Subject: right-angle worm gear motor with encoder, 12 V, 470 rpm

Hello,

We supply small robots, winches and turntables to schools and workshops. We need a right-angle worm gear motor with a size 555 brushed motor and a two-channel encoder. We expect to take 60,000 a year. It is a cheap product, and price will decide most orders.

It runs from 12 V through our H-bridge, which holds the fuse and current limit. The shaft turns at 470 rpm free, with 0.2 N m rated and 0.8 N m peak. A typical job is lifting 2 kg on a drum of 10 mm radius. The load must stay where it is when the power is off; nobody stands under it. Duty is rated torque for 4 minutes in 10, and peak torque for half a second. Drum and belt pull the middle of the shaft's flat sideways with up to 40 N. We need at least 600 counts per shaft turn, with direction. Use is indoors and dry.

Our hubs are bored 8 mm, 7 mm over the flat, and need a flat 13 mm long. The 3 mm bracket has four M4 x 8 screws on 28 x 42 mm and a 20 mm hole for the shaft. The shaft lies on the pattern's long centreline, 11 mm from one short row. Some customers bolt the unit down by the face opposite the shaft, on the same pattern. The lead ends in our six-way plug of 2.0 mm pitch.

Without its lead the unit must fit in 145 x 45 mm, and 65 mm along the shaft, and weigh no more than 500 g. Slower versions will follow and should use the same housing.

The maker builds small motors and gearboxes. It sells motors separately, so keep the standard face: 13 mm pilot, two M3 threads 25 mm apart. It cannot grind worm threads, and its line has no time to match gears by hand.

Regards

# The design

**Loads at the shaft**

1. The drum needs 2 kg x 9.81 x 0.010 m = 0.196 N m, which is the rated torque. The sizing cases are 0.8 N m for half a second, 40 N sideways at the middle of the flat, and 0.2 N m held without power.

**Bringing the shaft to the centreline**

2. The motor lies on the box's centreline, with the worm wheel 10.07 mm beside it. Two spur stages carry the motion to the output, 39 mm from the motor face. Two simpler layouts lose:
   - Wheel directly on the output shaft: the motor moves 10.07 mm sideways. Its 37.8 mm body then reaches 29 mm from the shaft, and the bracket bosses need 18 mm on the other side. That makes 47 mm against 45.
   - One equal spur pair over the 29.4 mm between wheel and output: each gear is 30.6 mm across its tips and reaches 25.4 mm from the centreline. With a 1.8 mm wall there and the motor's 18.9 mm on the other side that is 46.1 mm.

3. The spur pairs are 21:21 and 28:28 teeth, module 0.6, on 12.6 and 16.8 mm centres. They change no speed here. Slower versions put other pairs on the same centres, and a spare axle boss is cast for them.

**A worm that holds the load**

4. The motor is estimated at 8,000 rpm free, so 17:1 gives 470 rpm. A single-start worm of module 0.7 and 8.2 mm pitch diameter has a lead angle of 4.9°. It locks above a friction of tan 4.9° x cos 20° = 0.08, and greased steel on bronze at rest has about 0.1. A two-start worm of the same diameter would need 0.16 and would run back.

5. Locking costs efficiency: about 56 % running and 37 % from rest.
   - Rated: 0.023 N m x 17 x 0.56 = 0.22 N m, for 0.2 needed.
   - Peak: 0.134 N m x 17 x 0.37 = 0.84 N m, for 0.8 needed.

6. Peak thrust on the worm is 0.8 N m / 5.97 mm = 134 N, near 140 N with spur losses. A 694 ZZ ball bearing, staked in the can's pilot, takes the thrust both ways and alone locates the rotor lengthwise. That it bears 140 N isn't shown yet: its maker must confirm this as pure thrust, or a larger bearing is needed. The rear bush lets the shaft slide, so the stack's length sets no play.

7. The worm is hardened 42CrMo4 and the wheel phosphor bronze. The wheel is a plain helical gear, and the worm beds a shallow throat into it during running-in. The thread stays unground and the can's drawn pilot places it, so it is thinned by 0.06 mm. The price is backlash.

**Spur gears over the worm**

8. The spur gears start 4 mm above the motor axis. The pinion's edge passes the worm with 0.3 mm to spare (√(3.17² + 4²) − 4.8). The pinion carries 0.8 N m / 6.3 mm = 127 N at its teeth. The spur gears are hardened sintered steel.

9. Wheel and idler turn on hardened 3 mm pins held at both ends. The idler's two tooth forces add: 127 + 95 = 222 N. Its bronze bush sees 222 / (3 x 8.9) = 8.3 MPa at peak.

**Output shaft**

10. The hub fixes the 8 mm D-shaft, in C45. Its two bronze bushes have centres 24.3 mm apart. The side load puts 40 x 37 / 24.3 = 61 N on the upper one and the gear adds up to 72 N. That is 133 / (7.98 x 4.4) = 3.8 MPa. One to three 0.2 mm shims set 0.1 to 0.3 mm of end play by gauge, without matching parts.

**Housing**

11. Body and cover are zinc die castings; the body's walls are 1.8 mm at the seam. Aluminium would save about 80 g, but the mass limit does not need it, and zinc is easier on the dies. Both mounting faces have M4 threads 6 mm deep, open to the inside, so a longer screw would enter the gear room. The lower output boss is 0.5 mm shorter than the feet, so it clears a flat plate.

12. The motor screws go in from inside the open box. The driver passes two holes in the far wall, closed by rubber plugs. Dry use needs no shaft seal.

**Motor iron and windings**

13. The can is drawn from 1 mm steel. About 0.3 T over half a pole, 10.7 mm wide, would ask 3.2 T of that wall, more than steel carries. A 1 mm rolled ring over the stack halves it to 1.6 T. Its seam lies over the middle of a pole, where no flux crosses it.

14. The rotor has sixty 0.5 mm sheets, 23 mm across, with five teeth. Two ferrite arcs leave a 0.5 mm air gap. A five-bar commutator feeds five coils of 52 turns.

**Encoder and lead**

15. A 22-pole disc on the motor shaft gives 11 x 17 x 4 = 748 counts per output turn. On the output shaft the same disc would give only 44. One chip reads both channels, 0.6 mm from the rim. The rear bush's nose centres the board on the shaft.

16. Six wires leave a side-entry header: two for the motor, two for the encoder supply, two for the channels. None enters the gearbox.

**Making**

- Body, cover: die-cast; seats, holes and threads machined, and on the body the seam and motor face.
- Worm: turned, hardened, bore ground, polished. Wheel: turned and hobbed. Output shaft: turned, flat milled, ground.
- Spur gears, bushes, spacers: sintered. Gear bores are ground; bushes are sized and oil-filled.
- Can and end plate: stamped and drawn. Flux ring: rolled. Sheets, terminals, leaves, shims, thrust washer: stamped. Magnet clips: bent from spring wire. Label: die-cut. Encoder board: etched and populated.
- Rotor shaft: headed, hardened, ground.
- Brush carrier, insulators, sensor holder: moulded.
- Bought: bearing, pins, screws, plugs, magnets, brushes, commutator, varistor, wire, slot film, Hall chip, disc, connectors.

**Assembly and service**

1. Press insulators and sheet stack on the rotor shaft, line the slots, fit the commutator, wind, bake and balance.
2. Stake the bearing in the can, fit magnets and clips, and spring on the flux ring.
3. Stand the rotor's rear end on an anvil and lower the can over it. Press the bearing home by its inner ring, then the worm. No press force passes the balls.
4. Spread the brushes, fit the end cap and stake it.
5. Press the lower bush into the body, screw the motor on, plug the holes and press in the pins.
6. Fit washer, spacers and gears, turning the wheel into the worm. Gauge, shim, grease and close the cover.
7. Solder on the encoder board, press on the disc, plug in the lead, run in and test.

The gears lift out once the cover is off. Changing the motor is workshop work: the wheel blocks one motor screw, and its pin stands only 0.9 mm from that screw's axis.

**Check against the brief**

- 470 rpm, 0.2 and 0.8 N m: reached by estimate with a cold motor; 0.8 N m from rest with a warm motor: not met by estimate. Both are to be tested. Peak has only 5 % in hand, copper 35 K warmer has 14 % more resistance, and ferrite loses about 7 % of its field, so a warm start gives about 0.84 / 1.14 x 0.93 = 0.69 N m, and less where the coils run hotter than the case. Thicker coil wire would lower the resistance; whether 52 turns of it fit the slots is still open.
- Holding 2 kg: not met if power fails while lowering; at rest, to be tested. At rest the load holds if friction stays above 0.08; about 0.1 is expected. If power fails while lowering, sliding friction may fall to 0.05 and the load may creep on. This is no safety brake. Before release the host must get a relay that shorts the motor's two wires when power fails, which the buyer has yet to agree to and the model still lacks. The motor then brakes itself to a crawl, where the worm should lock again; cut the power with 2 kg on the way down to prove it.
- 40 N side load: met, 3.8 MPa in the upper bush at peak torque and, at 0.2 m/s, 0.75 MPa m/s; oil-filled bronze takes about 14 MPa and 1.8 MPa m/s.
- Duty: to be tested; about 35 K case rise is expected.
- 600 counts: met, 748.
- Length 145 mm: met, 127.6. Width 45 mm: met, 40. Height 65 mm: met, 56.4.
- 500 g: met, 430 to 450 g by estimate.
- Hub: met, 7.98 mm shaft, 7 mm over a 13 mm flat. Bracket: met, M4 on 28 x 42 mm, screws 5 mm into 6 mm of thread, 18.5 mm boss in the 20 mm hole. Motor face: met, 13 mm pilot, two M3 25 mm apart.
- Plug: six ways at 2.0 mm pitch as asked; the buyer must still name its make and wire order.
- Bolting down by the lower face: the motor hangs 7.9 mm below the feet, so a plate underneath must stop at the gearbox, which the buyer has yet to accept.
- Same housing for slower versions: to be tested; the axle centres and a spare boss are there, but their gear pairs are not yet laid out.
- Cost: not costed; a unit price at 60,000 a year must be worked out before release.

Weak spots: backlash is about 3° at the output, and the encoder, on the motor side, cannot see it. The wheel's narrow contact will wear first; the buyer must name the hours wanted, and a run at rated torque must prove them. The connector is rated for 2 A continuous, exactly the rated current, so the host must fold back after half a second at peak; whether the buyer's H-bridge can is still to be asked.

design.py (build123d, millimetres) builds the pieces and their assembly, and ends with product, the parts list, where each made piece names the folder of its shop programs. Its other words: bodies: what moves as one, the first standing still; joins: how the copies of a body hold; joints: a tree, each at 0 in the pose drawn; couples: gears, screws, belts and cables; springs: their two ends; cables: drawn only; order: each copy with the way it comes from, and how far; show: about six seconds of the product at work; stands: false if it is held, hung or bolted down; mounted: what a wall, door or bench holds; in_place: wound, tied or threaded where it sits; yearly: how many are made in a year; spec: the ratings, loads, sizes and flows of such a product; drives: what moves each axis; tools: tool points with their payload. Part 1 of 2:

FILE: design.py
"""Right-angle worm gear motor, 12 V, 470 rpm, with a size 555 brushed motor and a two-channel Hall encoder.

Gearbox sizes are measured from the point where the motor axis meets the motor face: x across, y along the box, z up.
Motor sizes are measured from the same point with z running back along the motor, toward the encoder, and y up.
"""
from math import acos, asin, atan2, cos, degrees, pi, radians, sin, tan

from build123d import *


# ---- Gearbox castings
BOX_L, BOX_W, CORNER_R = 58, 40, 2.7
BOTTOM, SEAM, COVER_T = -9, 16, 2
TOP = SEAM + COVER_T
WALL, FLOOR_T = 1.8, 2
FLOOR = BOTTOM + FLOOR_T
DRAFT, CORE_DRAFT, BOSS_DRAFT = 1, 1.5, 4
EDGE_R, ROOT_R = 0.5, 0.4
SEAM_STOCK, FACE_STOCK, BORE_STOCK = 0.3, 0.7, 0.3  # milled off the seam, the motor face and the bush seats
PAD_D, PAD_H = 8, 2
CORNERS = ((-1, -1), (1, -1), (1, 1), (-1, 1))
MOUNT_X, MOUNT_Y, MOUNT_THREAD = 28, 42, 4  # mounting face: four M4 on 28 x 42, for screws that enter 6 at most
MOUNTS = [(i * MOUNT_X / 2, (BOX_L + j * MOUNT_Y) / 2) for i, j in CORNERS]
SCREW_INSET, SCREW_D, SCREW_L, SCREW_CLEAR = 2.6, 2, 8, 2.4
SCREWS = [(i * (BOX_W / 2 - SCREW_INSET), BOX_L / 2 + j * (BOX_L / 2 - SCREW_INSET)) for i, j in CORNERS]
POST_R, POST_BLEND, SCREW_TAP_D, SCREW_TAP, SCREW_DRILL, SCREW_LEAD_IN = 2.4, 1.5, 1.6, 7.5, 9, 0.2  # corner posts and their tapped holes
INNER_BOSS_D, INNER_BOSS_H, BOSS_TIE = 7, 2, (1.4, 2.1)  # the floor's bosses run on into the corner posts
MOUNT_CORE, PIN_CORE, SCREW_CORE, CORE_DEPTH = 2.9, 2.4, 1.45, 4  # cast leads for the drills
LIP_H, LIP_T, LIP_PLAY, LIP_LONG, LIP_SHORT = 1.2, 1.2, 0.25, 30, 16  # lips of the cover that enter the body
OUT_BOSS_D, OUT_BOSS_H, OUT_BOSS_R, SHAFT_HOLE = 18.5, 4.5, 0.8, 8.5
UNDER_BOSS_H, SUMP_D, SUMP_DEPTH = 1.5, 9.5, 0.5  # under the output shaft
LEAD_IN, LAND = 0.3, 0.15
MOTOR_SEAT, ACCESS_D, MOTOR_SCREW_CLEAR = 2, 6.2, 3.4  # spot faces, and the driver's way to them through the far wall
PLUG_L, PLUG_T, PLUG_RIM_D, PLUG_SQUEEZE = 3.5, 0.8, 8, 0.3  # rubber plugs whose rim stops on the wall, and is levered off for service
FAR_WALL = BOX_L - (SEAM + SEAM_STOCK - PLUG_RIM_D / 2) * tan(radians(DRAFT))
LABEL_L, LABEL_H, LABEL_T, LABEL_R, LABEL_Y, LABEL_Z = 25, 15, 0.1, 1.2, 31, 3.7

# ---- Gear train: worm 1 : 17; in this fastest version of the box the two spur stages only carry on, 21 : 21 and 28 : 28
MODULE, WORM_MODULE, PRESSURE_ANGLE = 0.6, 0.7, 20
BACKLASH = 0.02  # off each tooth of the wheel and the spur gears
WORM_BACKLASH = 0.06  # off the worm's thread, which is hardened unground and is placed by the can's drawn pilot
WORM_STARTS, WHEEL_TEETH, PINION_TEETH, IDLER_TEETH, UPPER_TEETH, OUTPUT_TEETH = 1, 17, 21, 21, 28, 28
WORM_PITCH_D, WORM_L, WORM_CHAMFER = 8.2, 9, 0.8  # a lead angle of 4.9 degrees, which locks itself
WORM_D, WORM_ROOT_D = WORM_PITCH_D + 2 * WORM_MODULE, WORM_PITCH_D - 2.5 * WORM_MODULE
LEAD_ANGLE = degrees(asin(WORM_STARTS * WORM_MODULE / WORM_PITCH_D))
WORM_PITCH = pi * WORM_MODULE / cos(radians(LEAD_ANGLE))
WORM_LEAD = WORM_STARTS * WORM_PITCH
WORM_GAP = WORM_PITCH / 2 + WORM_BACKLASH - 2.5 * WORM_MODULE * tan(radians(PRESSURE_ANGLE))
WHEEL_PITCH_D = WHEEL_TEETH * WORM_PITCH / pi
WHEEL_LEAD = pi * WHEEL_PITCH_D / tan(radians(LEAD_ANGLE))
WHEEL_FACE, GEAR_FACE, GEAR_Z = 6, 4.4, 4  # the spur gears lie above the worm, on two levels
HUB_D, HUB_KNURL_D, WHEEL_SHOULDER_D = 6.5, 6.55, 9
OUTPUT_AT, SPARE_AT = (0, 39), (6, 23)
FIRST_CENTRES, SECOND_CENTRES = MODULE * (PINION_TEETH + IDLER_TEETH) / 2, MODULE * (UPPER_TEETH + OUTPUT_TEETH) / 2
WORM_CENTRES = (WORM_PITCH_D + WHEEL_PITCH_D) / 2
TRAIN_ANGLE = degrees(acos(WORM_CENTRES / (FIRST_CENTRES + SECOND_CENTRES)))
IDLER_AT, WHEEL_AT = [(-d * cos(radians(TRAIN_ANGLE)), OUTPUT_AT[1] - d * sin(radians(TRAIN_ANGLE))) for d in (SECOND_CENTRES, FIRST_CENTRES + SECOND_CENTRES)]
AXLES = [WHEEL_AT, IDLER_AT]
PIN_D, PIN_L, PIN_DRILL, PIN_TIGHT, PIN_SLIP, GEAR_BORE = 3, 24, 2.85, 2.98, 3.02, 3.03  # ISO 8734 pins
DECK, CEILING = -3.5, SEAM - INNER_BOSS_H  # thrust faces in body and cover
PIN_FOOT, PIN_HEAD_ROOM, REAM_ROOM = -7, 17.4, 0.55
END_PLAY, GEAR_PLAY = 0.2, 0.5  # of the output shaft, and of the gears on their pins
GEAR_TOP = CEILING - GEAR_PLAY
UPPER_Z, IDLER_L = GEAR_TOP - GEAR_FACE, GEAR_TOP - GEAR_Z
PRESS, BUSH_PRESS, SHEET_PRESS = 0.03, 0.06, 0.095  # interference of moulded slots and the idler's bush, of the output bushes, and where sheet metal grips
SPACER_D, SPACER_BORE = 6.4, 3.25
SHORT_SPACER_L, LONG_SPACER_L = IDLER_L - GEAR_FACE, GEAR_Z - DECK
WASHER_T = -WHEEL_FACE / 2 - DECK

# ---- Output shaft: 8 mm D-shaft, 7 over the flat
SHAFT_D, SHAFT_FLAT, FLAT_L, SHAFT_OUT, TIP_CHAMFER = 7.98, 7, 13, 15, 0.5
SHAFT_TIP = TOP + OUT_BOSS_H + SHAFT_OUT
COLLAR_D, SEAT_D, KNURL_D, SEAT_L = 9.6, 8.5, 8.55, 4.2  # shoulder and knurled seat of the gear
BUSH_D, BUSH_BORE, BUSH_L, BUSH_PROUD = 14, 8.02, 5, 0.2
SHIM_D, SHIM_BORE, SHIM_T, TOP_SHIMS = 12, 8.2, 0.2, 2  # one to three shims on top, as the gauged end play asks
SHAFT_FOOT, COLLAR_Z, UPPER_BUSH_Z = DECK - BUSH_L + 0.2, DECK + SHIM_T, SEAM - BUSH_PROUD
OUT_SPACER_L = UPPER_BUSH_Z - END_PLAY - TOP_SHIMS * SHIM_T - GEAR_TOP

# ---- Motor housing: size 555 face, 13 mm pilot and two M3 25 apart
CAN_D, CAN_L, CAN_T, CAN_R = 35.8, 57, 1, 2.5
BORE_R = CAN_D / 2 - CAN_T
PILOT_D, PILOT_H, PILOT_PLAY, CUP_R, CUP_HOLE = 13, 5, 0.04, 0.4, 8.5
MOTOR_SCREW_X, MOTOR_SCREW_D, MOTOR_SCREW_L, LOCK_WASHER_T = 12.5, 3, 6, 0.4
MOTOR_SCREWS = (-MOTOR_SCREW_X, MOTOR_SCREW_X)
THREAD_COLLAR_D, THREAD_COLLAR_H, THREAD_COLLAR_R = 3.7, 0.9, 0.3  # extruded holes, as high as the hole's own metal gives
NOTCH_DEPTH, KEY_NOTCH, LUG_NOTCH, LUG_Y = 2.2, 2.1, 2.3, 4.2
PLATE_Z = CAN_L - NOTCH_DEPTH
STAKE_ANGLE, STAKE_W, STAKE_IN = 42, 2.2, 0.5
STAKES = [STAKE_ANGLE, 180 - STAKE_ANGLE, 180 + STAKE_ANGLE, -STAKE_ANGLE]
RING_T, RING_Z, RING_L, RING_GAP = 1, 3, 35.5, 0.4
RING_SPRING = 0.8  # the free ring is so much smaller across than the can, and grips it with 60 N
RING_D = CAN_D + 2 * RING_T
AXIS_Z = RING_D / 2
BEARING_BORE, BEARING_D, BEARING_L, BEARING_EDGE = 4, 11, 4, 0.3  # ball bearing 694 ZZ: it alone locates the rotor, and takes the worm's thrust both ways
INNER_RING_D, OUTER_RING_BORE, SHIELD_DEPTH = 6.4, 9.5, 0.3
BEARING_Z = CAN_T - PILOT_H
NIBS, NIB_W, NIB_IN, NIB_H = 4, 2, 0.7, 0.5  # staked over the bearing's outer ring
MOTOR_BUSH_D, MOTOR_BUSH_BORE, MOTOR_BUSH_L = PILOT_D - 2 * CAN_T, 3.205, 3.5  # the rear bush, in which the shaft is free to slide
NOSE_D, NOSE_BORE, NOSE_L = 6.6, 3.6, 3  # the bush's nose centres the encoder board on the shaft
MAGNET_Z, MAGNET_L, MAGNET_GAP, AIR_GAP = 5, 36, 11, 0.5
CLIP_WIRE, CLIP_LEG, CLIP_X, CLIP_Z, CLIP_BITE, CLIP_SPREAD = 1, 22, 14, 10, 0.2, 8
CLIP_R = (MAGNET_GAP - CLIP_WIRE) / 2 + CLIP_BITE

# ---- Rotor
ROTOR_SHAFT_D, ROTOR_REAR = 3.17, 68.3  # the 1/8 inch rear end
ROTOR_FRONT, ROTOR_COLLAR_D = -16.4, 5.6  # the front end has the bearing's size; a collar stops bearing and stack
STACK_KNURL_D, REAR_KNURL_D, REAR_KNURL_END = 4.1, 3.27, 50  # under the stack and under the commutator
STACK_BORE, INSULATOR_BORE, COMMUTATOR_BORE = 4.01, 4.07, 3.258  # the last as the knurl leaves it
WORM_BORE, WORM_GRIP, WORM_RELIEF, WORM_HUB_D = BEARING_BORE - 0.02, 5, 4.1, 6  # a short press fit, ground H6 on the h6 shaft, which carries torque and thrust
WORM_Z = -WHEEL_AT[1] - WORM_L / 2
WORM_TOP = BEARING_Z - WORM_Z  # its hub stops on the bearing's inner ring
POLES, ROTOR_D, SHEET_T, SHEETS, STACK_Z = 5, 23, 0.5, 60, 8
STACK_L = SHEETS * SHEET_T
TOOTH_W, YOKE_D, SHOE_T, SLOT_MOUTH, SLOT_R = 3.2, 8.4, 1.5, 2.4, 0.5
DIMPLE_AT, DIMPLE_D, DIMPLE_H = 8.5, 1.2, 0.25  # half-sheared in each tooth, they lock the sheets in line
LINER, INSULATOR_T, INSULATOR_H, INSULATOR_HUB_D = 0.25, 1, 4, 6
LINER_L, LINER_END = STACK_L + 2 * INSULATOR_T, SLOT_MOUTH / 2 + SLOT_R
COIL_HEAD = 4
COMMUTATOR_D, BAR_T, BAR_GAP, BAR_Z, BAR_L, TANG_R, TANG_W = 8, 0.7, 0.4, 44.2, 8.8, 6, 1.2
COMMUTATOR_Z, COMMUTATOR_L = 43.2, 10.1  # on a step of the shaft, clear of insulator and bush, so that the stack's length sets no play
VARISTOR_D, VARISTOR_BORE, VARISTOR_T = 12.4, 8.6, 0.8

# ---- End cap and brush gear
PLATE_T, PLATE_PLAY, PLATE_CUP_H, NOSE_HOLE = 1, 0.05, 3, 7
CARRIER_T, SKIRT_H = 1.2, 6
TOWER_X, TOWER_END, TOWER_W, TOWER_PLAY = 11.4, 16.5, 5.4, 0.15
TOWER_POCKET = (2.4, 3.4)  # round the terminal
POST_AT, POST_D, POST_HOLE, POST_HEAD_D, POST_HEAD_H = (10, 7), 2, 2.2, 3.2, 0.7
POSTS = [(i * POST_AT[0], j * POST_AT[1]) for i, j in CORNERS]
LIFT_AT, LIFT_D = (4.6, 7.6), 3  # two holes for the pins that lift the brushes over the commutator; they also vent the motor
LIFTS = [(i * LIFT_AT[0], i * LIFT_AT[1]) for i in (-1, 1)]
TERMINAL_X, TERMINAL_T, BLADE_W, FOOT_W, BLADE_TIP, BLADE_GRIP = 13.7, 0.8, 2.8, 6.4, 61.8, 3.8  # 2.8 x 0.8 tab
BARB_H, BARB_L, BARB_AT = 0.2, 1, (0.8, 2.2)
BRUSH_Z, BRUSH_L, BRUSH_W, BRUSH_BACK, TENON, TENON_L = 47.8, 4.5, 3.5, 8.5, 2.5, 1.4
LEAF_T, LEAF_R, LEAF_TAIL, LEAF_KNEE, LEAF_NOSE, LEAF_PRELOAD = 0.2, 1, 3, 4.4, 2.8, 16  # 0.7 N on each brush

# ---- Encoder
BOARD_D, BOARD_T, BOARD_Z, BOARD_HOLE = 34, 1.6, 59.4, NOSE_D + 0.1
BOARD_TOP = BOARD_Z + BOARD_T
SLOT_L, SLOT_W, LEAD_HOLE = 3.8, 1.2, 0.75
SOLDER_L, SOLDER_W, SOLDER_H = 6, 3, 1.3
DISC_D, DISC_T, DISC_Z, DISC_BORE = 17.5, 4, 65, 3.1
HALL_W, HALL_L, HALL_T, HALL_R, HALL_FACE, HALL_BEVEL = 5.2, 3.4, 1.55, 10.2, 0.85, 0.6  # SIP-4 with both channels on one chip, 0.6 from the disc's rim
HALL_LEADS, HALL_PITCH, HALL_LEAD, HALL_LEAD_L = 4, 1.27, 0.4, 7
HALL_X = [(k - (HALL_LEADS - 1) / 2) * HALL_PITCH for k in range(HALL_LEADS)]
HOLDER_W, HOLDER_T, HOLDER_H, HOLDER_SLOT = 5.6, 2, 4.5, 0.6
WAYS, WAY_PITCH, WAY_Y, HEADER_PIN = 6, 2, -10.4, 0.5  # six-way connector of 2.0 mm pitch
HEADER_W, HEADER_H, HEADER_BACK, HEADER_MOUTH, HEADER_WALL = 12.8, 3.8, -9.4, -14.6, 0.6
LANCE_W, LANCE_L, LANCE_Y, LANCE_CUT, LANCE_DEPTH = 1.5, 2.6, 1.4, 0.3, 0.4
PLUG_DEPTH, PLUG_FLANGE, WIRE_D, CONTACT_Y = 3.4, 0.7, 1.2, 0.4
EAR_W, EAR_L, EAR_H = 0.6, 1.9, 1.2  # to pull the plug by
WAY_X = [(k - (WAYS - 1) / 2) * WAY_PITCH for k in range(WAYS)]
RESISTOR_X, RESISTOR_YS = 6.7, (-6.7, -3.6)
LEAD_END = (5, -125)  # where the host's plug lies

LOW = (Align.CENTER, Align.CENTER, Align.MIN)
HIGH = (Align.CENTER, Align.CENTER, Align.MAX)


# ---- Shared sketches and features
def outline(points, plane=Plane.XZ):
    """A closed outline; a third number rounds that corner."""
    with BuildSketch(plane) as sketch:
        with BuildLine():
            Polyline(*[p[:2] for p in points], close=True)
        make_face()
        for p in points:
            if len(p) > 2:
                fillet(sketch.vertices().sort_by_distance(p[:2])[0], p[2])
    return sketch.sketch


def pad(d, h, to=(0, 0), edge=EDGE_R):
    """A drafted boss with a rounded top and root, round or drawn out to a second centre; it stands on z = 0, or hangs from it."""
    with BuildPart() as boss:
        with BuildSketch():
            if to == (0, 0):
                Circle(d / 2)
            else:
                SlotCenterPoint((to[0] / 2, to[1] / 2), to, d)
        extrude(amount=h, taper=BOSS_DRAFT)
        fillet(edges_at(boss, h), edge)
        Box(4 * d, 4 * d, 1, align=HIGH if h > 0 else LOW)
        fillet(edges_at(boss, 0).filter_by(lambda e: (e @ 0.5).length < 1.5 * d), ROOT_R)
        split(bisect_by=Plane.XY, keep=Keep.TOP if h > 0 else Keep.BOTTOM)
    return boss.part


def cored(d, depth):
    """A core pin that reaches down from z = 0, or up if depth is negative."""
    with BuildPart() as pin:
        with BuildSketch():
            Circle(d / 2)
        extrude(amount=-depth, taper=2)
    return pin.part


def drilled(d, depth, angle=118):
    """A blind hole down from z = 0, with the drill's point under its full depth."""
    with BuildPart() as hole:
        revolve(outline([(0, 0), (d / 2, 0), (d / 2, -depth), (0, -depth - d / 2 / tan(radians(angle / 2)))]), Axis.Z)
    return hole.part


def mouth(d, size=LEAD_IN):
    """The 45 degree lead-in of a hole that goes down from z = 0."""
    with BuildPart() as cone:
        Cone(d / 2 - size, d / 2 + size, 2 * size, align=HIGH)
    return cone.part


def reamed(d, depth):
    """A blind hole for an axle pin, down from z = 0, with its lead-in and the drill's room under it."""
    with BuildPart() as hole:
        Cylinder(d / 2, depth, align=HIGH)
        add(drilled(PIN_DRILL, depth + REAM_ROOM, 140))
        add(mouth(d))
    return hole.part


def landed(d, size=LEAD_IN):
    """A lead-in that ends in a small flat, as a powder press forms it."""
    with BuildPart() as cone:
        Cone(d / 2 + LAND, d / 2 + LAND + size, size, align=HIGH)
    return cone.part


def sleeve(d, bore, length):
    """A spacer or washer on z = 0."""
    with BuildPart() as ring:
        Cylinder(d / 2, length, align=LOW)
        Hole(bore / 2)
    return ring.part


def bush(d, bore, length, edge):
    """An oil-filled sintered bush on z = 0, with a lead-in at both ends, outside and inside."""
    with BuildPart() as ring:
        r = d / 2
        revolve(outline([(0, 0), (r - LAND - edge, 0), (r - LAND, edge), (r, edge), (r, length - edge), (r - LAND, length - edge), (r - LAND - edge, length), (0, length)]), Axis.Z)
        Hole(bore / 2)
        with Locations((0, 0, length), Rot(180, 0, 0)):
            add(landed(bore), mode=Mode.SUBTRACT)
    return ring.part


def involute_gear(teeth, normal=MODULE, helix=0.0):
    """The cross-section of a gear, with a tooth on +x."""
    module = normal / cos(radians(helix))
    angle = atan2(tan(radians(PRESSURE_ANGLE)), cos(radians(helix)))
    pitch = module * teeth / 2
    base, tip, root, blend = pitch * cos(angle), pitch + normal, pitch - 1.25 * normal, 0.3 * normal
    start = max(base, root + blend)

    def half(r):
        roll = acos(min(base / r, 1))
        return (pi * module / 2 - BACKLASH) / (2 * pitch) + tan(angle) - angle - tan(roll) + roll

    def at(r, a):
        return r * cos(a), r * sin(a)

    radii = [start + (tip - start) * k / 4 for k in range(5)]
    foot, step = half(start) + blend / root, 2 * pi / teeth
    with BuildSketch() as gear:
        with BuildLine():
            for a in (k * step for k in range(teeth)):
                for side in (-1, 1):
                    Spline(*[at(r, a + side * half(r)) for r in radii])
                    TangentArc(at(root, a + side * foot), at(start, a + side * half(start)), tangent=at(1, a + side * (foot - pi / 2)))
                ThreePointArc(at(tip, a - half(tip)), at(tip, a), at(tip, a + half(tip)))
                ThreePointArc(at(root, a + foot), at(root, a + step / 2), at(root, a + step - foot))
        make_face()
    return gear.sketch


def edges_at(part, z):
    """The edges that lie in the plane z."""
    return part.edges().filter_by(lambda e: all(abs((e @ t).Z - z) < 1e-4 for t in (0, 0.3, 1)))


# ---- Gearbox
def body_casting():
    """The gearbox body as it leaves the die."""
    rim = SEAM + SEAM_STOCK
    with BuildPart() as body:
        with BuildSketch(Plane.XY.offset(rim)):
            with Locations((0, (BOX_L - FACE_STOCK) / 2)):
                RectangleRounded(BOX_W, BOX_L + FACE_STOCK, CORNER_R)
        extrude(amount=BOTTOM - rim, taper=DRAFT)
        fillet(edges_at(body, BOTTOM), EDGE_R)
        with BuildSketch(Plane.XY.offset(rim)) as room:
            with Locations((0, BOX_L / 2)):
                Rectangle(BOX_W - 2 * WALL, BOX_L - 2 * WALL)
            with Locations(*SCREWS):
                Circle(POST_R, mode=Mode.SUBTRACT)
            fillet(room.vertices(), POST_BLEND)
        extrude(amount=FLOOR - rim, taper=CORE_DRAFT, mode=Mode.SUBTRACT)
        fillet(edges_at(body, FLOOR), ROOT_R)
        # Feet, and the boss under the output shaft
        with Locations(*[(x, y, BOTTOM) for x, y in MOUNTS]):
            add(pad(PAD_D, -PAD_H))
        with Locations((*OUTPUT_AT, BOTTOM)):
            add(pad(OUT_BOSS_D, -UNDER_BOSS_H))
        # Inside: bosses for the mounting threads, the axles and the bush
        for at, (i, j) in zip(MOUNTS, CORNERS):
            with Locations((*at, FLOOR)):
                add(pad(INNER_BOSS_D, INNER_BOSS_H, to=(i * BOSS_TIE[0], j * BOSS_TIE[1])))
        with Locations(*[(x, y, FLOOR) for x, y in (*AXLES, SPARE_AT)]):
            add(pad(INNER_BOSS_D, DECK - FLOOR))
        with Locations((*OUTPUT_AT, FLOOR)):
            add(pad(OUT_BOSS_D, DECK - BUSH_PROUD - FLOOR))
        # Cored holes
        with Locations((*OUTPUT_AT, DECK)):
            add(cored(BUSH_D - 2 * BORE_STOCK, BUSH_L), mode=Mode.SUBTRACT)
        with Locations((*OUTPUT_AT, DECK - BUSH_L)):
            add(cored(SUMP_D, SUMP_DEPTH), mode=Mode.SUBTRACT)
        with Locations(*[(x, y, DECK) for x, y in (*AXLES, SPARE_AT)]):
            add(cored(PIN_CORE, DECK - FLOOR), mode=Mode.SUBTRACT)
        with Locations(*[(x, y, FLOOR + INNER_BOSS_H) for x, y in MOUNTS]):
            add(cored(MOUNT_CORE, CORE_DEPTH), mode=Mode.SUBTRACT)
        with Locations(*[Pos(x, y, BOTTOM - PAD_H) * Rot(180, 0, 0) for x, y in MOUNTS]):
            add(mouth(MOUNT_THREAD), mode=Mode.SUBTRACT)
        with Locations(*[(x, y, rim) for x, y in SCREWS]):
            add(cored(SCREW_CORE, CORE_DEPTH), mode=Mode.SUBTRACT)
    return body.part


def make_gearbox_body():
    with BuildPart() as body:
        add(body_casting())
        split(bisect_by=Plane.XY.offset(SEAM), keep=Keep.BOTTOM)
        split(bisect_by=Plane.XZ, keep=Keep.BOTTOM)
        # Bush seat and axle holes
        with Locations((*OUTPUT_AT, DECK)):
            Cylinder(BUSH_D / 2, BUSH_L, align=HIGH, mode=Mode.SUBTRACT)
        with Locations((*OUTPUT_AT, DECK - BUSH_PROUD)):
            add(mouth(BUSH_D), mode=Mode.SUBTRACT)
        with Locations(*[(x, y, DECK) for x, y in AXLES]):
            add(reamed(PIN_TIGHT, DECK - PIN_FOOT), mode=Mode.SUBTRACT)
        # Threads for the cover screws and the mounting screws
        with Locations(*[(x, y, SEAM) for x, y in SCREWS]):
            Cylinder(SCREW_D / 2, SCREW_TAP, align=HIGH, mode=Mode.SUBTRACT)
            add(drilled(SCREW_TAP_D, SCREW_DRILL), mode=Mode.SUBTRACT)
            add(mouth(SCREW_D, SCREW_LEAD_IN), mode=Mode.SUBTRACT)
        with Locations(*[(x, y, DECK) for x, y in MOUNTS]):
            Cylinder(MOUNT_THREAD / 2, DECK - BOTTOM + PAD_H, align=HIGH, mode=Mode.SUBTRACT)
        # Motor face
        with Locations(Plane.XZ):
            Cylinder(PILOT_D / 2, 2 * WALL, align=HIGH, mode=Mode.SUBTRACT)
            add(mouth(PILOT_D, CUP_R), mode=Mode.SUBTRACT)
            with GridLocations(2 * MOTOR_SCREW_X, 0, 2, 1):
                Cylinder(MOTOR_SCREW_CLEAR / 2, MOTOR_SEAT, align=HIGH, mode=Mode.SUBTRACT)
        with Locations(Plane.XZ.offset(-MOTOR_SEAT)):
            with GridLocations(2 * MOTOR_SCREW_X, 0, 2, 1):
                Cylinder(ACCESS_D / 2, BOX_L, align=HIGH, mode=Mode.SUBTRACT)
        with Locations(*[Pos(x, FAR_WALL, 0) * Rot(-90, 0, 0) for x in MOTOR_SCREWS]):
            add(mouth(ACCESS_D), mode=Mode.SUBTRACT)
    return body.part


def cover_casting():
    """The cover as it leaves the die."""
    wheel_pad = (WHEEL_AT[0] - MOUNTS[0][0], WHEEL_AT[1] - MOUNTS[0][1])
    with BuildPart() as cover:
        with BuildSketch(Plane.XY.offset(SEAM)):
            with Locations((0, BOX_L / 2)):
                RectangleRounded(BOX_W, BOX_L, CORNER_R)
        extrude(amount=COVER_T, taper=2 * DRAFT)
        fillet(edges_at(cover, TOP), EDGE_R)
        # Outside: mounting bosses, of which one runs on over the wheel's axle, axle pads and the output boss
        with Locations((*MOUNTS[0], TOP)):
            add(pad(PAD_D, PAD_H, to=wheel_pad))
        with Locations(*[(x, y, TOP) for x, y in (*MOUNTS[1:], IDLER_AT, SPARE_AT)]):
            add(pad(PAD_D, PAD_H))
        with Locations((*OUTPUT_AT, TOP)):
            add(pad(OUT_BOSS_D, OUT_BOSS_H, edge=OUT_BOSS_R))
        # Inside: the same bosses, and the lips that enter the body
        with Locations((*MOUNTS[0], SEAM)):
            add(pad(INNER_BOSS_D, -INNER_BOSS_H, to=wheel_pad))
        with Locations(*[(x, y, SEAM) for x, y in (*MOUNTS[1:], IDLER_AT, SPARE_AT)]):
            add(pad(INNER_BOSS_D, -INNER_BOSS_H))
        inset = 2 * (WALL + LIP_PLAY) + LIP_T
        with BuildSketch(Plane.XY.offset(SEAM)):
            with Locations((0, BOX_L / 2)):
                with GridLocations(BOX_W - inset, 0, 2, 1):
                    SlotOverall(LIP_LONG, LIP_T, rotation=90)
                with GridLocations(0, BOX_L - inset, 1, 2):
                    SlotOverall(LIP_SHORT, LIP_T)
        extrude(amount=-LIP_H, taper=BOSS_DRAFT + 1)
        # Cored holes
        with Locations((*OUTPUT_AT, SEAM)):
            add(cored(BUSH_D - 2 * BORE_STOCK, BUSH_PROUD - BUSH_L), mode=Mode.SUBTRACT)
            add(cored(SHAFT_HOLE - 0.4, -COVER_T - OUT_BOSS_H), mode=Mode.SUBTRACT)
        with Locations(*[(x, y, CEILING) for x, y in (*AXLES, SPARE_AT)]):
            add(cored(PIN_CORE, CEILING - PIN_HEAD_ROOM), mode=Mode.SUBTRACT)
        with Locations(*[(x, y, CEILING) for x, y in MOUNTS]):
            add(cored(MOUNT_CORE, -CORE_DEPTH), mode=Mode.SUBTRACT)
        with Locations(*[(x, y, TOP + PAD_H) for x, y in MOUNTS]):
            add(mouth(MOUNT_THREAD), mode=Mode.SUBTRACT)
    return cover.part


def make_cover():
    with BuildPart() as cover:
        add(cover_casting())
        with Locations((*OUTPUT_AT, UPPER_BUSH_Z)):
            Cylinder(BUSH_D / 2, BUSH_L, align=LOW, mode=Mode.SUBTRACT)
            Hole(SHAFT_HOLE / 2)
        with Locations(Pos(*OUTPUT_AT, SEAM) * Rot(180, 0, 0)):
            add(mouth(BUSH_D), mode=Mode.SUBTRACT)
        with Locations(*[Pos(x, y, CEILING) * Rot(180, 0, 0) for x, y in AXLES]):
            add(reamed(PIN_SLIP, PIN_HEAD_ROOM - CEILING), mode=Mode.SUBTRACT)
        with Locations(*[(x, y, TOP + PAD_H) for x, y in MOUNTS]):
            Hole(MOUNT_THREAD / 2)
        with Locations(*[(x, y, TOP) for x, y in SCREWS]):
            Hole(SCREW_CLEAR / 2)
    return cover.part


def make_label():
    with BuildPart() as label:
        with BuildSketch():
            RectangleRounded(LABEL_L, LABEL_H, LABEL_R)
        extrude(amount=LABEL_T)
    return label.part


def make_worm():
    """One start, right-handed, hardened and polished. It grips the shaft at its tip; the rest of the bore is relieved."""
    outer, root = WORM_D / 2 + 0.1, WORM_ROOT_D / 2
    flare = WORM_GAP / 2 + (outer - root) * tan(radians(PRESSURE_ANGLE))
    path = Edge.make_helix(WORM_LEAD, WORM_LEAD, WORM_PITCH_D / 2)
    with BuildPart() as groove:
        sweep(outline([(root, -WORM_GAP / 2), (outer, -flare), (outer, flare), (root, WORM_GAP / 2)]), path, is_frenet=True)
    with BuildPart() as worm:
        Cylinder(WORM_D / 2, WORM_L, align=LOW)
        chamfer(worm.edges().filter_by(GeomType.CIRCLE), WORM_CHAMFER)
        for k in range(-3, 3):
            with Locations((0, 0, WORM_L / 2 + k * WORM_PITCH)):
                add(groove.part, mode=Mode.SUBTRACT)
        with Locations((0, 0, WORM_L)):
            Cylinder(WORM_HUB_D / 2, WORM_TOP - WORM_L, align=LOW)
        Hole(WORM_BORE / 2)
        with Locations((0, 0, WORM_TOP)):
            add(drilled(WORM_RELIEF, WORM_TOP - WORM_GRIP), mode=Mode.SUBTRACT)
            add(mouth(WORM_RELIEF), mode=Mode.SUBTRACT)
    return worm.part


def make_worm_wheel():
    """Helical teeth, right-handed, about z = 0. Its hub runs on the axle pin and carries the pinion on a knurl.
    The hard worm beds its own throat into the bronze: 0.05 deep, that is a line of 2.2 on each tooth, with 360 MPa at rated torque."""
    twist, top = 360 * WHEEL_FACE / WHEEL_LEAD, GEAR_Z + GEAR_FACE
    section = involute_gear(WHEEL_TEETH, WORM_MODULE, LEAD_ANGLE).face().moved(Pos(0, 0, -WHEEL_FACE / 2) * Rot(0, 0, -twist / 2))
    with BuildPart() as wheel:
        add(Solid.extrude_linear_with_rotation(section, (0, 0, 0), (0, 0, WHEEL_FACE), twist))
        Cylinder(WHEEL_SHOULDER_D / 2, GEAR_Z, align=LOW)
        Cylinder(HUB_KNURL_D / 2, top, align=LOW)
        chamfer(edges_at(wheel, top), LEAD_IN)
        Hole(GEAR_BORE / 2)
        with Locations((0, 0, top), Pos(0, 0, -WHEEL_FACE / 2) * Rot(180, 0, 0)):
            add(mouth(GEAR_BORE), mode=Mode.SUBTRACT)
    return wheel.part


def spur_gear(teeth, bore):
    with BuildPart() as gear:
        extrude(involute_gear(teeth), amount=GEAR_FACE, dir=(0, 0, 1))
        Hole(bore / 2)
        with Locations((0, 0, GEAR_FACE), Rot(180, 0, 0)):
            add(landed(bore), mode=Mode.SUBTRACT)
    return gear.part


def make_pinion(stock=0.0):
    """stock, here and below: what is left a side in the bore for grinding or sizing."""
    return spur_gear(PINION_TEETH, HUB_D - 2 * stock)


def make_idler(stock=0.0):
    """A cluster: the pinion drives its lower gear, and its upper gear drives the output."""
    bore = HUB_D - 2 * stock
    with BuildPart() as idler:
        extrude(involute_gear(IDLER_TEETH), amount=IDLER_L - GEAR_FACE, dir=(0, 0, 1))
        extrude(involute_gear(UPPER_TEETH).moved(Pos(0, 0, IDLER_L - GEAR_FACE)), amount=GEAR_FACE, dir=(0, 0, 1))
        Hole(bore / 2)
        with Locations((0, 0, IDLER_L), Rot(180, 0, 0)):
            add(landed(bore), mode=Mode.SUBTRACT)
    return idler.part


def make_idler_bush(stock=0.0):
    return bush(HUB_D + PRESS, GEAR_BORE - 2 * stock, IDLER_L, LEAD_IN)


def make_output_gear(stock=0.0):
    return spur_gear(OUTPUT_TEETH, SEAT_D - 2 * stock)


def make_output_shaft():
    r, seat, collar, seat_end = SHAFT_D / 2, KNURL_D / 2, COLLAR_D / 2, UPPER_Z + SEAT_L
    with BuildPart() as shaft:
        revolve(outline([(0, SHAFT_FOOT), (r - TIP_CHAMFER, SHAFT_FOOT), (r, SHAFT_FOOT + TIP_CHAMFER), (r, COLLAR_Z), (collar, COLLAR_Z), (collar, UPPER_Z),
                         (seat, UPPER_Z), (seat, seat_end - 2 * LEAD_IN), (r, seat_end), (r, SHAFT_TIP - TIP_CHAMFER), (r - TIP_CHAMFER, SHAFT_TIP), (0, SHAFT_TIP)]), Axis.Z)
        with Locations((0, r - SHAFT_FLAT, SHAFT_TIP)):
            Box(SHAFT_D, SHAFT_D, FLAT_L, align=(Align.CENTER, Align.MAX, Align.MAX), mode=Mode.SUBTRACT)
    return shaft.part


def make_output_bush(stock=0.0):
    return bush(BUSH_D + BUSH_PRESS, BUSH_BORE - 2 * stock, BUSH_L, LEAD_IN)


def make_output_spacer():
    return sleeve(SHIM_D, SHIM_BORE, OUT_SPACER_L)


def make_output_shim():
    return sleeve(SHIM_D, SHIM_BORE, SHIM_T)


def make_short_spacer():
    return sleeve(SPACER_D, SPACER_BORE, SHORT_SPACER_L)


def make_long_spacer():
    return sleeve(SPACER_D, SPACER_BORE, LONG_SPACER_L)


def make_thrust_washer():
    return sleeve(SPACER_D, SPACER_BORE, WASHER_T)


def make_axle_pin():
    with BuildPart() as pin:
        Cylinder(PIN_D / 2, PIN_L, align=LOW)
        chamfer(pin.edges().filter_by(GeomType.CIRCLE), LEAD_IN)
    return pin.part


def make_cup_plug():
    """Its rim lies on z = 0."""
    r, rim = (ACCESS_D + PLUG_SQUEEZE) / 2, PLUG_RIM_D / 2
    with BuildPart() as plug:
        revolve(outline([(0, -PLUG_L), (r, -PLUG_L, 1.5 * PLUG_T), (r, 0), (rim, 0), (rim, PLUG_T), (r - PLUG_T, PLUG_T),
                         (r - PLUG_T, PLUG_T - PLUG_L, PLUG_T / 2), (0, PLUG_T - PLUG_L)]), Axis.Z)
    return plug.part


def make_lock_washer():
    """DIN 6798 A for M3, pressed flat; the thread is rolled behind it, so that it stays on its screw."""
    return sleeve(6, 3.2, LOCK_WASHER_T)


def make_cover_screw():
    """ISO 7045 M2 x 8."""
    with BuildPart() as screw:
        Cylinder(2, 1.6, align=LOW)
        fillet(edges_at(screw, 1.6), 0.9)
        Cylinder(SCREW_D / 2, SCREW_L, align=HIGH)
        chamfer(edges_at(screw, -SCREW_L), 0.25)
        for turn in (0, 90):
            extrude(outline([(-1.1, 1.6), (-0.3, 0.5), (0.3, 0.5), (1.1, 1.6)], Plane.XZ.rotated((0, 0, turn))), amount=0.25, both=True, mode=Mode.SUBTRACT)
    return screw.part


def make_motor_screw():
    """ISO 7380 M3 x 6."""
    with BuildPart() as screw:
        with BuildSketch(Plane.XZ):
            with BuildLine():
                Polyline((1.15, 1.65), (0, 1.65), (0, 0), (2.85, 0), (2.85, 0.25))
                RadiusArc((2.85, 0.25), (1.15, 1.65), -3.2)
            make_face()
        revolve(axis=Axis.Z)
        Cylinder(MOTOR_SCREW_D / 2, MOTOR_SCREW_L, align=HIGH)
        chamfer(edges_at(screw, -MOTOR_SCREW_L), 0.35)
        with BuildSketch(Plane.XY.offset(1.65)):
            RegularPolygon(0.99, 6, major_radius=False)
        extrude(amount=-1.1, mode=Mode.SUBTRACT)
    return screw.part


# ---- Motor housing
def can_faces(length):
    """The outer and the inner line of the drawn can, from the axis to the rim."""
    pilot = (PILOT_D - PILOT_PLAY) / 2
    outer = [(0, -PILOT_H), (pilot, -PILOT_H, CUP_R + CAN_T), (pilot, 0, CUP_R), (CAN_D / 2, 0, CAN_R), (CAN_D / 2, length)]
    inner = [(0, BEARING_Z), (BEARING_D / 2, BEARING_Z, CUP_R), (BEARING_D / 2, CAN_T, CUP_R + CAN_T), (BORE_R, CAN_T, CAN_R - CAN_T), (BORE_R, length)]
    return outer, inner


def thread_collar():
    """What the extruding punch raises round a screw hole, from z = 0."""
    r, root = THREAD_COLLAR_D / 2, THREAD_COLLAR_R
    with BuildPart() as collar:
        revolve(outline([(0, -root), (r + 2 * root, -root), (r + 2 * root, 0), (r, 0, root), (r, THREAD_COLLAR_H), (0, THREAD_COLLAR_H)]), Axis.Z)
    return collar.part


def can_blank():
    """The can before it is staked."""
    outer, inner = can_faces(CAN_L)
    with BuildPart() as can:
        revolve(outline(outer + inner[::-1]), Axis.Z)
        Hole(CUP_HOLE / 2)
        with Locations((0, 0, CAN_T)):
            with GridLocations(2 * MOTOR_SCREW_X, 0, 2, 1):
                add(thread_collar())
                Hole(MOTOR_SCREW_D / 2)
        # On each side a notch for the carrier's key, between two for the end plate's lugs
        with Locations((0, 0, CAN_L)):
            Box(RING_D, KEY_NOTCH, NOTCH_DEPTH, align=HIGH, mode=Mode.SUBTRACT)
            with GridLocations(0, 2 * LUG_Y, 1, 2):
                Box(RING_D, LUG_NOTCH, NOTCH_DEPTH, align=HIGH, mode=Mode.SUBTRACT)
    return can.part


def make_can():
    """Four nibs are staked over the bearing, and four tongues of the rim over the end plate."""
    height = NOTCH_DEPTH - PLATE_T
    with BuildPart() as can:
        add(can_blank())
        with Locations((0, 0, BEARING_Z + BEARING_L)):
            with PolarLocations(BEARING_D / 2 - NIB_IN, NIBS):
                Box(2 * NIB_IN, NIB_W, NIB_H, align=(Align.MIN, Align.CENTER, Align.MIN))
                with Locations((0, 0, NIB_H)):
                    Box(3.5 * NIB_IN, NIB_W, CAN_T, align=(Align.MIN, Align.CENTER, Align.MIN), mode=Mode.SUBTRACT)
        for angle in STAKES:
            with Locations(Rot(0, 0, angle) * Pos(CAN_D / 2 - STAKE_IN, 0, CAN_L)):
                Box(CAN_T, STAKE_W, height, align=(Align.MIN, Align.CENTER, Align.MAX), mode=Mode.SUBTRACT)
                Box(CAN_T, STAKE_W, height, align=(Align.MAX, Align.CENTER, Align.MAX))
    return can.part


def make_flux_ring():
    """Rolled RING_SPRING undersize, with its edges past each other; the can springs it open, and its seam lies on top."""
    r = (CAN_D - SHEET_PRESS) / 2
    with BuildPart() as ring:
        with BuildSketch():
            Circle(r + RING_T)
            Circle(r, mode=Mode.SUBTRACT)
            Rectangle(RING_GAP, RING_D, align=(Align.CENTER, Align.MIN), mode=Mode.SUBTRACT)
        extrude(amount=RING_L)
    return ring.part


def make_bearing_inner():
    return sleeve(INNER_RING_D, BEARING_BORE, BEARING_L)


def make_bearing_outer():
    """With its two shields; the balls between the rings are left undrawn."""
    with BuildPart() as ring:
        Cylinder(BEARING_D / 2, BEARING_L, align=LOW)
        chamfer(ring.edges().filter_by(GeomType.CIRCLE), BEARING_EDGE)
        Hole(INNER_RING_D / 2 + 0.01)
        with Locations((0, 0, BEARING_L), Rot(180, 0, 0)):
            Cylinder(OUTER_RING_BORE / 2, SHIELD_DEPTH, align=HIGH, mode=Mode.SUBTRACT)
    return ring.part


def make_motor_bush(stock=0.0):
    """It stands on z = 0, and its nose hangs down from there, clear of the shaft."""
    nose = NOSE_D / 2
    with BuildPart() as ring:
        add(bush(MOTOR_BUSH_D + SHEET_PRESS, MOTOR_BUSH_BORE - 2 * stock, MOTOR_BUSH_L, CUP_R))
        revolve(outline([(0, 0), (nose, 0), (nose, LEAD_IN - NOSE_L), (nose - LAND, LEAD_IN - NOSE_L), (nose - LAND - LEAD_IN, -NOSE_L), (0, -NOSE_L)]), Axis.Z)
        with Locations((0, 0, LEAD_IN)):
            Cylinder(NOSE_D / 2, LEAD_IN, align=HIGH)
            Cylinder(NOSE_BORE / 2, NOSE_L + LEAD_IN, align=HIGH, mode=Mode.SUBTRACT)
    return ring.part


def make_arc_magnet():
    with BuildPart() as magnet:
        with BuildSketch():
            Circle(BORE_R - 0.03)
            Circle(ROTOR_D / 2 + AIR_GAP, mode=Mode.SUBTRACT)
            with Locations((0, MAGNET_GAP / 2)):
                Rectangle(CAN_D, CAN_D, align=(Align.CENTER, Align.MIN), mode=Mode.INTERSECT)
        extrude(amount=MAGNET_L)
        chamfer(magnet.edges().filter_by(GeomType.CIRCLE).group_by(SortBy.RADIUS)[-1], 0.5)
    return magnet.part


def make_magnet_clip():
    """A hairpin that spreads between the magnets."""
    with BuildPart() as clip:
        with BuildLine(Plane.YZ) as wire:
            Line((-CLIP_R, 0), (-CLIP_R, CLIP_LEG))
            CenterArc((0, CLIP_LEG), CLIP_R, 180, -180)
            Line((CLIP_R, CLIP_LEG), (CLIP_R, 0))
        with BuildSketch():
            with Locations((0, -CLIP_R)):
                Circle(CLIP_WIRE / 2)
        sweep(path=wire.wire())
    return clip.part


# ---- Rotor
def rotor_shaft_line(stock=0.0):
    """From the front end to the rear: worm and bearing seat, collar, the stack's knurl, the commutator's knurl, rear journal."""
    front, collar, stack, knurl, rear = BEARING_BORE / 2 + stock, ROTOR_COLLAR_D / 2, STACK_KNURL_D / 2, REAR_KNURL_D / 2, ROTOR_SHAFT_D / 2 + stock / 2
    shoulder, stop, point = BEARING_Z + BEARING_L - stock, STACK_Z - INSULATOR_H, LEAD_IN + stock
    return [(0, ROTOR_FRONT), (front - point, ROTOR_FRONT), (front, ROTOR_FRONT + point), (front, shoulder), (collar, shoulder), (collar, stop), (stack, stop),
            (stack, COMMUTATOR_Z), (knurl, COMMUTATOR_Z), (knurl, REAR_KNURL_END), (rear, REAR_KNURL_END + LEAD_IN), (rear, ROTOR_REAR - point), (rear - point, ROTOR_REAR), (0, ROTOR_REAR)]


def make_rotor_shaft():
    with BuildPart() as shaft:
        revolve(outline(rotor_shaft_line()), Axis.Z)
    return shaft.part


def slot_line(inset, end):
    """The wall of the slot on +x, inset from the steel: along the shoe from end off the middle, down one tooth, across the yoke and back up the next."""
    a, b = pi / POLES, pi / POLES / 2
    root, flank, shoe, r = YOKE_D / 2 + inset, TOOTH_W / 2 + inset, ROTOR_D / 2 - SHOE_T - inset, SLOT_R - inset
    tip = end - inset * sin(b)
    half = [((shoe - tip * sin(b)) / cos(b), tip), ((flank * sin(b) + shoe * cos(a)) / cos(b), (shoe * sin(a) - flank * cos(b)) / cos(b), r), (root, (root * sin(a) - flank) / cos(a), r)]
    return half + [(p[0], -p[1], *p[2:]) for p in half[::-1]]


def rotor_star(d=ROTOR_D):
    """Five teeth with their shoes, one on +x."""
    wall = [p[:2] for p in slot_line(0, SLOT_MOUTH / 2)]
    slot = outline([*wall, (d, -SLOT_MOUTH / 2), (d, SLOT_MOUTH / 2)], Plane.XY)
    with BuildSketch() as star:
        Circle(d / 2)
        with PolarLocations(0, POLES, start_angle=180 / POLES):
            add(slot, mode=Mode.SUBTRACT)
        fillet(star.vertices().filter_by(lambda v: abs(v.Y) > 0.1), SLOT_R)
    return star.sketch


def make_lamination():
    with BuildPart() as sheet:
        extrude(rotor_star(), amount=SHEET_T)
        Hole(STACK_BORE / 2)
        with PolarLocations(DIMPLE_AT, POLES):
            Cylinder(DIMPLE_D / 2, SHEET_T + DIMPLE_H, align=LOW)
            Cylinder(DIMPLE_D / 2, DIMPLE_H, align=LOW, mode=Mode.SUBTRACT)
    return sheet.part


def make_end_insulator():
    """It keeps the coil heads off the stack's end, and has pits for the last sheet's dimples."""
    with BuildPart() as insulator:
        extrude(rotor_star(ROTOR_D - LINER), amount=INSULATOR_T)
        with BuildSketch():
            Circle(INSULATOR_HUB_D / 2)
        extrude(amount=INSULATOR_H, taper=DRAFT)
        Hole(INSULATOR_BORE / 2)
        with PolarLocations(DIMPLE_AT, POLES):
            Cylinder(DIMPLE_D / 2 + 0.05, DIMPLE_H + 0.1, align=LOW, mode=Mode.SUBTRACT)
    return insulator.part


def make_slot_liner():
    """Film from the reel, creased and cut as it is pushed in; it lines the slot on +x through the stack and both insulators."""
    with BuildPart() as liner:
        extrude(outline(slot_line(0, LINER_END) + slot_line(LINER, LINER_END)[::-1], Plane.XY), amount=LINER_L, dir=(0, 0, 1))
    return liner.part


def make_coil():
    """Wound round the tooth on +x, about the middle of the stack."""
    length, inner, outer = LINER_L, YOKE_D / 2 + LINER + 0.1, ROTOR_D / 2 - SHOE_T - LINER - 0.1
    with BuildPart() as coil:
        for r, head in ((inner, 0.5 * COIL_HEAD), ((inner + outer) / 2, COIL_HEAD), (outer, 0.8 * COIL_HEAD)):
            half = r * tan(pi / POLES) - 0.2
            with BuildSketch(Plane.YZ.offset(r)):
                RectangleRounded(2 * half, length + 2 * head, 0.8 * half)
        loft()
        Cylinder(outer, 2 * length, mode=Mode.INTERSECT)
        Box(ROTOR_D, TOOTH_W + 2 * LINER, length, mode=Mode.SUBTRACT)
    return coil.part


def make_commutator_hub():
    with BuildPart() as hub:
        Cylinder(COMMUTATOR_D / 2 - BAR_T, COMMUTATOR_L, align=LOW)
        Cylinder(COMMUTATOR_D / 2 + 0.3, BAR_Z - COMMUTATOR_Z, align=LOW)
        Hole(COMMUTATOR_BORE / 2)
    return hub.part


def make_commutator_bar():
    """On +x, with the tang that takes the coil ends."""
    with BuildPart() as bar:
        with BuildSketch():
            Circle(COMMUTATOR_D / 2)
            Circle(COMMUTATOR_D / 2 - BAR_T, mode=Mode.SUBTRACT)
            apex = BAR_GAP / 2 / sin(pi / POLES)
            Polygon((apex, 0), (apex + TANG_R, -TANG_R * tan(pi / POLES)), (apex + TANG_R, TANG_R * tan(pi / POLES)), align=None, mode=Mode.INTERSECT)
        extrude(amount=BAR_L)
        with Locations((TANG_R, 0)):
            Box(TANG_R - (COMMUTATOR_D - BAR_T) / 2, TANG_W, BAR_T, align=(Align.MAX, Align.CENTER, Align.MIN))
    return bar.part


def make_varistor():
    return sleeve(VARISTOR_D, VARISTOR_BORE, VARISTOR_T)


# ---- End cap; its pieces stand on the seat of the end plate
SIDES = (0, 180)
TERMINAL_PLACE = Pos(TERMINAL_X + TERMINAL_T / 2, 0) * Rot(0, -90, 0)


def plate_faces(reach):
    """The inner and the outer line of the end plate, from the axis to reach."""
    top = PLATE_CUP_H + PLATE_T
    inner = [(0, PLATE_CUP_H), (MOTOR_BUSH_D / 2, PLATE_CUP_H, CUP_R), (MOTOR_BUSH_D / 2, 0, CUP_R + PLATE_T), (reach, 0)]
    outer = [(0, top), (PILOT_D / 2, top, CUP_R + PLATE_T), (PILOT_D / 2, PLATE_T, CUP_R), (reach, PLATE_T)]
    return inner, outer


def plate_outline():
    """A disc with four lugs, cut out for the carrier's towers."""
    with BuildSketch() as plate:
        with GridLocations(0, 2 * LUG_Y, 1, 2):
            Rectangle(CAN_D, LUG_NOTCH - 0.1)
        Circle(CAN_D / 2 - 0.3, mode=Mode.INTERSECT)
        Circle(BORE_R - PLATE_PLAY / 2)
        with PolarLocations(TOWER_X - TOWER_PLAY, 2):
            Rectangle(CAN_D / 2, 2 * LUG_Y - LUG_NOTCH + 0.1, align=(Align.MIN, Align.CENTER), mode=Mode.SUBTRACT)
    return plate.sketch

def make_end_plate():
    inner, outer = plate_faces(CAN_D / 2)
    with BuildPart() as plate:
        revolve(outline(inner + outer[::-1]), Axis.Z)
        extrude(plate_outline(), amount=2 * PLATE_CUP_H, mode=Mode.INTERSECT)
        Hole(NOSE_HOLE / 2)
        with Locations(*POSTS):
            Hole(POST_HOLE / 2)
        with Locations(*LIFTS):
            Hole(LIFT_D / 2)
    return plate.part


def carrier_blank():
    """The brush carrier as moulded, with its four posts still straight."""
    r, tower = BORE_R - 0.1, BOARD_Z - PLATE_Z
    lean = (CARRIER_T + SKIRT_H) * tan(radians(DRAFT))
    with BuildPart() as carrier:
        revolve(outline([(PILOT_D / 2, 0), (r, 0), (r - lean, -CARRIER_T - SKIRT_H), (r - CARRIER_T + lean, -CARRIER_T - SKIRT_H),
                         (r - CARRIER_T, -CARRIER_T, ROOT_R), (PILOT_D / 2, -CARRIER_T)]), Axis.Z)
        # Towers for the terminals, each with a key for the can's rim
        with BuildSketch():
            with PolarLocations(TOWER_X, 2):
                Rectangle(TOWER_END - TOWER_X, TOWER_W, align=(Align.MIN, Align.CENTER))
        extrude(amount=tower, taper=DRAFT)
        with PolarLocations(CAN_D / 2 - 0.05, 2):
            Box(2 * CAN_T, KEY_NOTCH - 0.1, NOTCH_DEPTH, align=(Align.MAX, Align.CENTER, Align.MIN))
        with BuildSketch(Plane.XY.offset(tower)):
            with PolarLocations(TERMINAL_X, 2):
                Rectangle(*TOWER_POCKET)
        extrude(amount=BLADE_GRIP - CARRIER_T - tower, taper=DRAFT, mode=Mode.SUBTRACT)
        with PolarLocations(TERMINAL_X, 2):
            Box(TERMINAL_T - PRESS, BLADE_W - PRESS, 2 * BLADE_GRIP, mode=Mode.SUBTRACT)
        with Locations(*LIFTS):
            Hole(LIFT_D / 2)
        with Locations(*POSTS):
            Cylinder(POST_D / 2, PLATE_T + POST_HEAD_H * (POST_HEAD_D / POST_D) ** 2, align=LOW)
    return carrier.part


def make_brush_carrier():
    """Its posts are staked over the end plate, and its slots have closed behind the terminals' barbs."""
    with BuildPart() as carrier:
        add(carrier_blank())
        with Locations(*[(x, y, PLATE_T) for x, y in POSTS]):
            Cylinder(POST_D / 2, BOARD_Z - PLATE_Z, align=LOW, mode=Mode.SUBTRACT)
            Cylinder(POST_HEAD_D / 2, POST_HEAD_H, align=LOW)
        with Locations(*[Rot(0, 0, side) * Pos(0, 0, BRUSH_Z - PLATE_Z) * TERMINAL_PLACE * Pos(0, 0, PRESS / 2) for side in SIDES]):
            add(terminal_strip(TERMINAL_T - PRESS), mode=Mode.SUBTRACT)
    return carrier.part


def terminal_outline():
    """Along x: the foot that carries the leaf, then the blade with two barbs on each edge."""
    foot, tip = PLATE_Z - CARRIER_T - BRUSH_Z, BLADE_TIP - BRUSH_Z
    barbs = [(foot + at + along, BLADE_W / 2 + out) for at in BARB_AT for along, out in ((0, 0), (0, BARB_H), (BARB_L, 0))]
    half = [(0, FOOT_W / 2, 0.5), (foot, FOOT_W / 2, 0.5), (foot, BLADE_W / 2), *barbs, (tip, BLADE_W / 2, 0.9)]
    return half + [(p[0], -p[1], *p[2:]) for p in half[::-1]]


def terminal_strip(thickness):
    with BuildPart() as terminal:
        extrude(outline(terminal_outline(), Plane.XY), amount=thickness, dir=(0, 0, 1))
    return terminal.part


def make_terminal():
    return terminal_strip(TERMINAL_T)


LEAF_X = TERMINAL_X - TERMINAL_T / 2  # the face that lies on the terminal
LEAF_Y = BRUSH_BACK + LEAF_T  # the face away from the brush
LEAF_ELBOW = LEAF_X - (LEAF_Y - LEAF_KNEE)


def make_brush_leaf():
    """From the terminal on +x round two bends of 45 degrees to the brush on +y."""
    shift = LEAF_T * tan(radians(22.5))
    with BuildPart() as leaf:
        extrude(outline([(LEAF_X, -LEAF_TAIL), (LEAF_X, LEAF_KNEE, LEAF_R + LEAF_T), (LEAF_ELBOW, LEAF_Y, LEAF_R + LEAF_T), (-LEAF_NOSE, LEAF_Y),
                         (-LEAF_NOSE, BRUSH_BACK), (LEAF_ELBOW - shift, BRUSH_BACK, LEAF_R), (LEAF_X - LEAF_T, LEAF_KNEE - shift, LEAF_R), (LEAF_X - LEAF_T, -LEAF_TAIL)], Plane.XY),
                amount=BRUSH_L, dir=(0, 0, 1))
        with Locations((0, BRUSH_BACK, BRUSH_L / 2)):
            Box(TENON, 1, TENON, mode=Mode.SUBTRACT)
    return leaf.part


def make_brush():
    """On +y, bedded in to the commutator; its tenon is pressed through the leaf."""
    with BuildPart() as brush:
        with BuildSketch():
            Rectangle(BRUSH_W, BRUSH_BACK, align=(Align.CENTER, Align.MIN))
            Circle(COMMUTATOR_D / 2, mode=Mode.SUBTRACT)
        extrude(amount=BRUSH_L)
        with Locations((0, BRUSH_BACK, BRUSH_L / 2)):
            Box(TENON + SHEET_PRESS, TENON_L, TENON + SHEET_PRESS, align=(Align.CENTER, Align.MIN, Align.CENTER))
    return brush.part


# ---- Encoder
def make_encoder_board():
    with BuildPart() as board:
        with BuildSketch():
            Circle(BOARD_D / 2)
            Circle(BOARD_HOLE / 2, mode=Mode.SUBTRACT)
            with GridLocations(2 * TERMINAL_X, 0, 2, 1):
                SlotOverall(SLOT_L, SLOT_W, rotation=90, mode=Mode.SUBTRACT)
            with Locations(*[(x, HALL_R) for x in HALL_X], *[(x, WAY_Y) for x in WAY_X]):
                Circle(LEAD_HOLE / 2, mode=Mode.SUBTRACT)
        extrude(amount=BOARD_T)
    return board.part


def make_solder_joint():
    with BuildPart() as joint:
        with BuildSketch():
            RectangleRounded(SOLDER_W, SOLDER_L, 1.3)
        extrude(amount=SOLDER_H)
        fillet(edges_at(joint, SOLDER_H), 1.1)
        Box(TERMINAL_T, BLADE_W, BLADE_TIP - BOARD_TOP, align=LOW, mode=Mode.SUBTRACT)
    return joint.part


def make_magnet_disc():
    with BuildPart() as disc:
        Cylinder(DISC_D / 2, DISC_T, align=LOW)
        chamfer(disc.edges().filter_by(GeomType.CIRCLE), 0.15)
        Hole(DISC_BORE / 2)
    return disc.part


def make_hall_sensor():
    """Its bevelled face looks toward -y; the leads hang from z = 0. One Hall plate reads the radial field and one the tangential, a quarter period later."""
    back, front, half = HALL_T - HALL_FACE, -HALL_FACE, HALL_W / 2
    with BuildPart() as sensor:
        extrude(outline([(-half, back), (-half, front + HALL_BEVEL), (HALL_BEVEL - half, front), (half - HALL_BEVEL, front), (half, front + HALL_BEVEL), (half, back)], Plane.XY),
                amount=HALL_L, dir=(0, 0, 1))
        with GridLocations(HALL_PITCH, 0, HALL_LEADS, 1):
            Box(HALL_LEAD, HALL_LEAD, HALL_LEAD_L, align=HIGH)
    return sensor.part


def make_sensor_holder():
    with BuildPart() as holder:
        with BuildSketch():
            RectangleRounded(HOLDER_W, HOLDER_T, 0.3)
        extrude(amount=HOLDER_H, taper=0.5)
        with BuildSketch():
            Rectangle(2 * HALL_X[-1] + HALL_LEAD + 0.2, HOLDER_SLOT)
        extrude(amount=HOLDER_H, taper=0.5, mode=Mode.SUBTRACT)
    return holder.part


def make_header():
    """Side entry, with its mouth on y = 0 facing -y and a keyway in one wall."""
    depth, ends = HEADER_BACK - HEADER_MOUTH, (Align.CENTER, Align.MIN, Align.MIN)
    with BuildPart() as header:
        Box(HEADER_W, depth, HEADER_H, align=ends)
        fillet(header.edges().filter_by(Axis.Z).group_by(Axis.Y)[-1], 0.3)
        with Locations((0, 0, HEADER_WALL)):
            Box(HEADER_W - 2 * HEADER_WALL, PLUG_DEPTH, HEADER_H - 2 * HEADER_WALL, align=ends, mode=Mode.SUBTRACT)
        Box(WAY_PITCH, PLUG_DEPTH, HEADER_WALL, align=ends, mode=Mode.SUBTRACT)
        # A lance over each way, slit free at its sides and its end
        with BuildSketch(Plane.XY.offset(HEADER_H)):
            with Locations((0, LANCE_Y)):
                Rectangle(2 * WAY_X[-1] + LANCE_W + 2 * LANCE_CUT, LANCE_L + LANCE_CUT, align=ends[:2])
                with GridLocations(WAY_PITCH, 0, WAYS, 1):
                    Rectangle(LANCE_W, LANCE_L, align=ends[:2], mode=Mode.SUBTRACT)
        extrude(amount=-LANCE_DEPTH, mode=Mode.SUBTRACT)
        with Locations(*[(x, WAY_Y - HEADER_MOUTH) for x in WAY_X]):
            add(make_header_pin(), mode=Mode.SUBTRACT)
    return header.part


def make_header_pin():
    with BuildPart() as pin:
        with Locations((0, 0, (HEADER_H + HEADER_PIN) / 2)):
            Box(HEADER_PIN, HEADER_PIN, HEADER_H / 2 + BOARD_T + 1.2, align=HIGH)
            Box(HEADER_PIN, 2.6, HEADER_PIN, align=(Align.CENTER, Align.MAX, Align.MAX))
    return pin.part
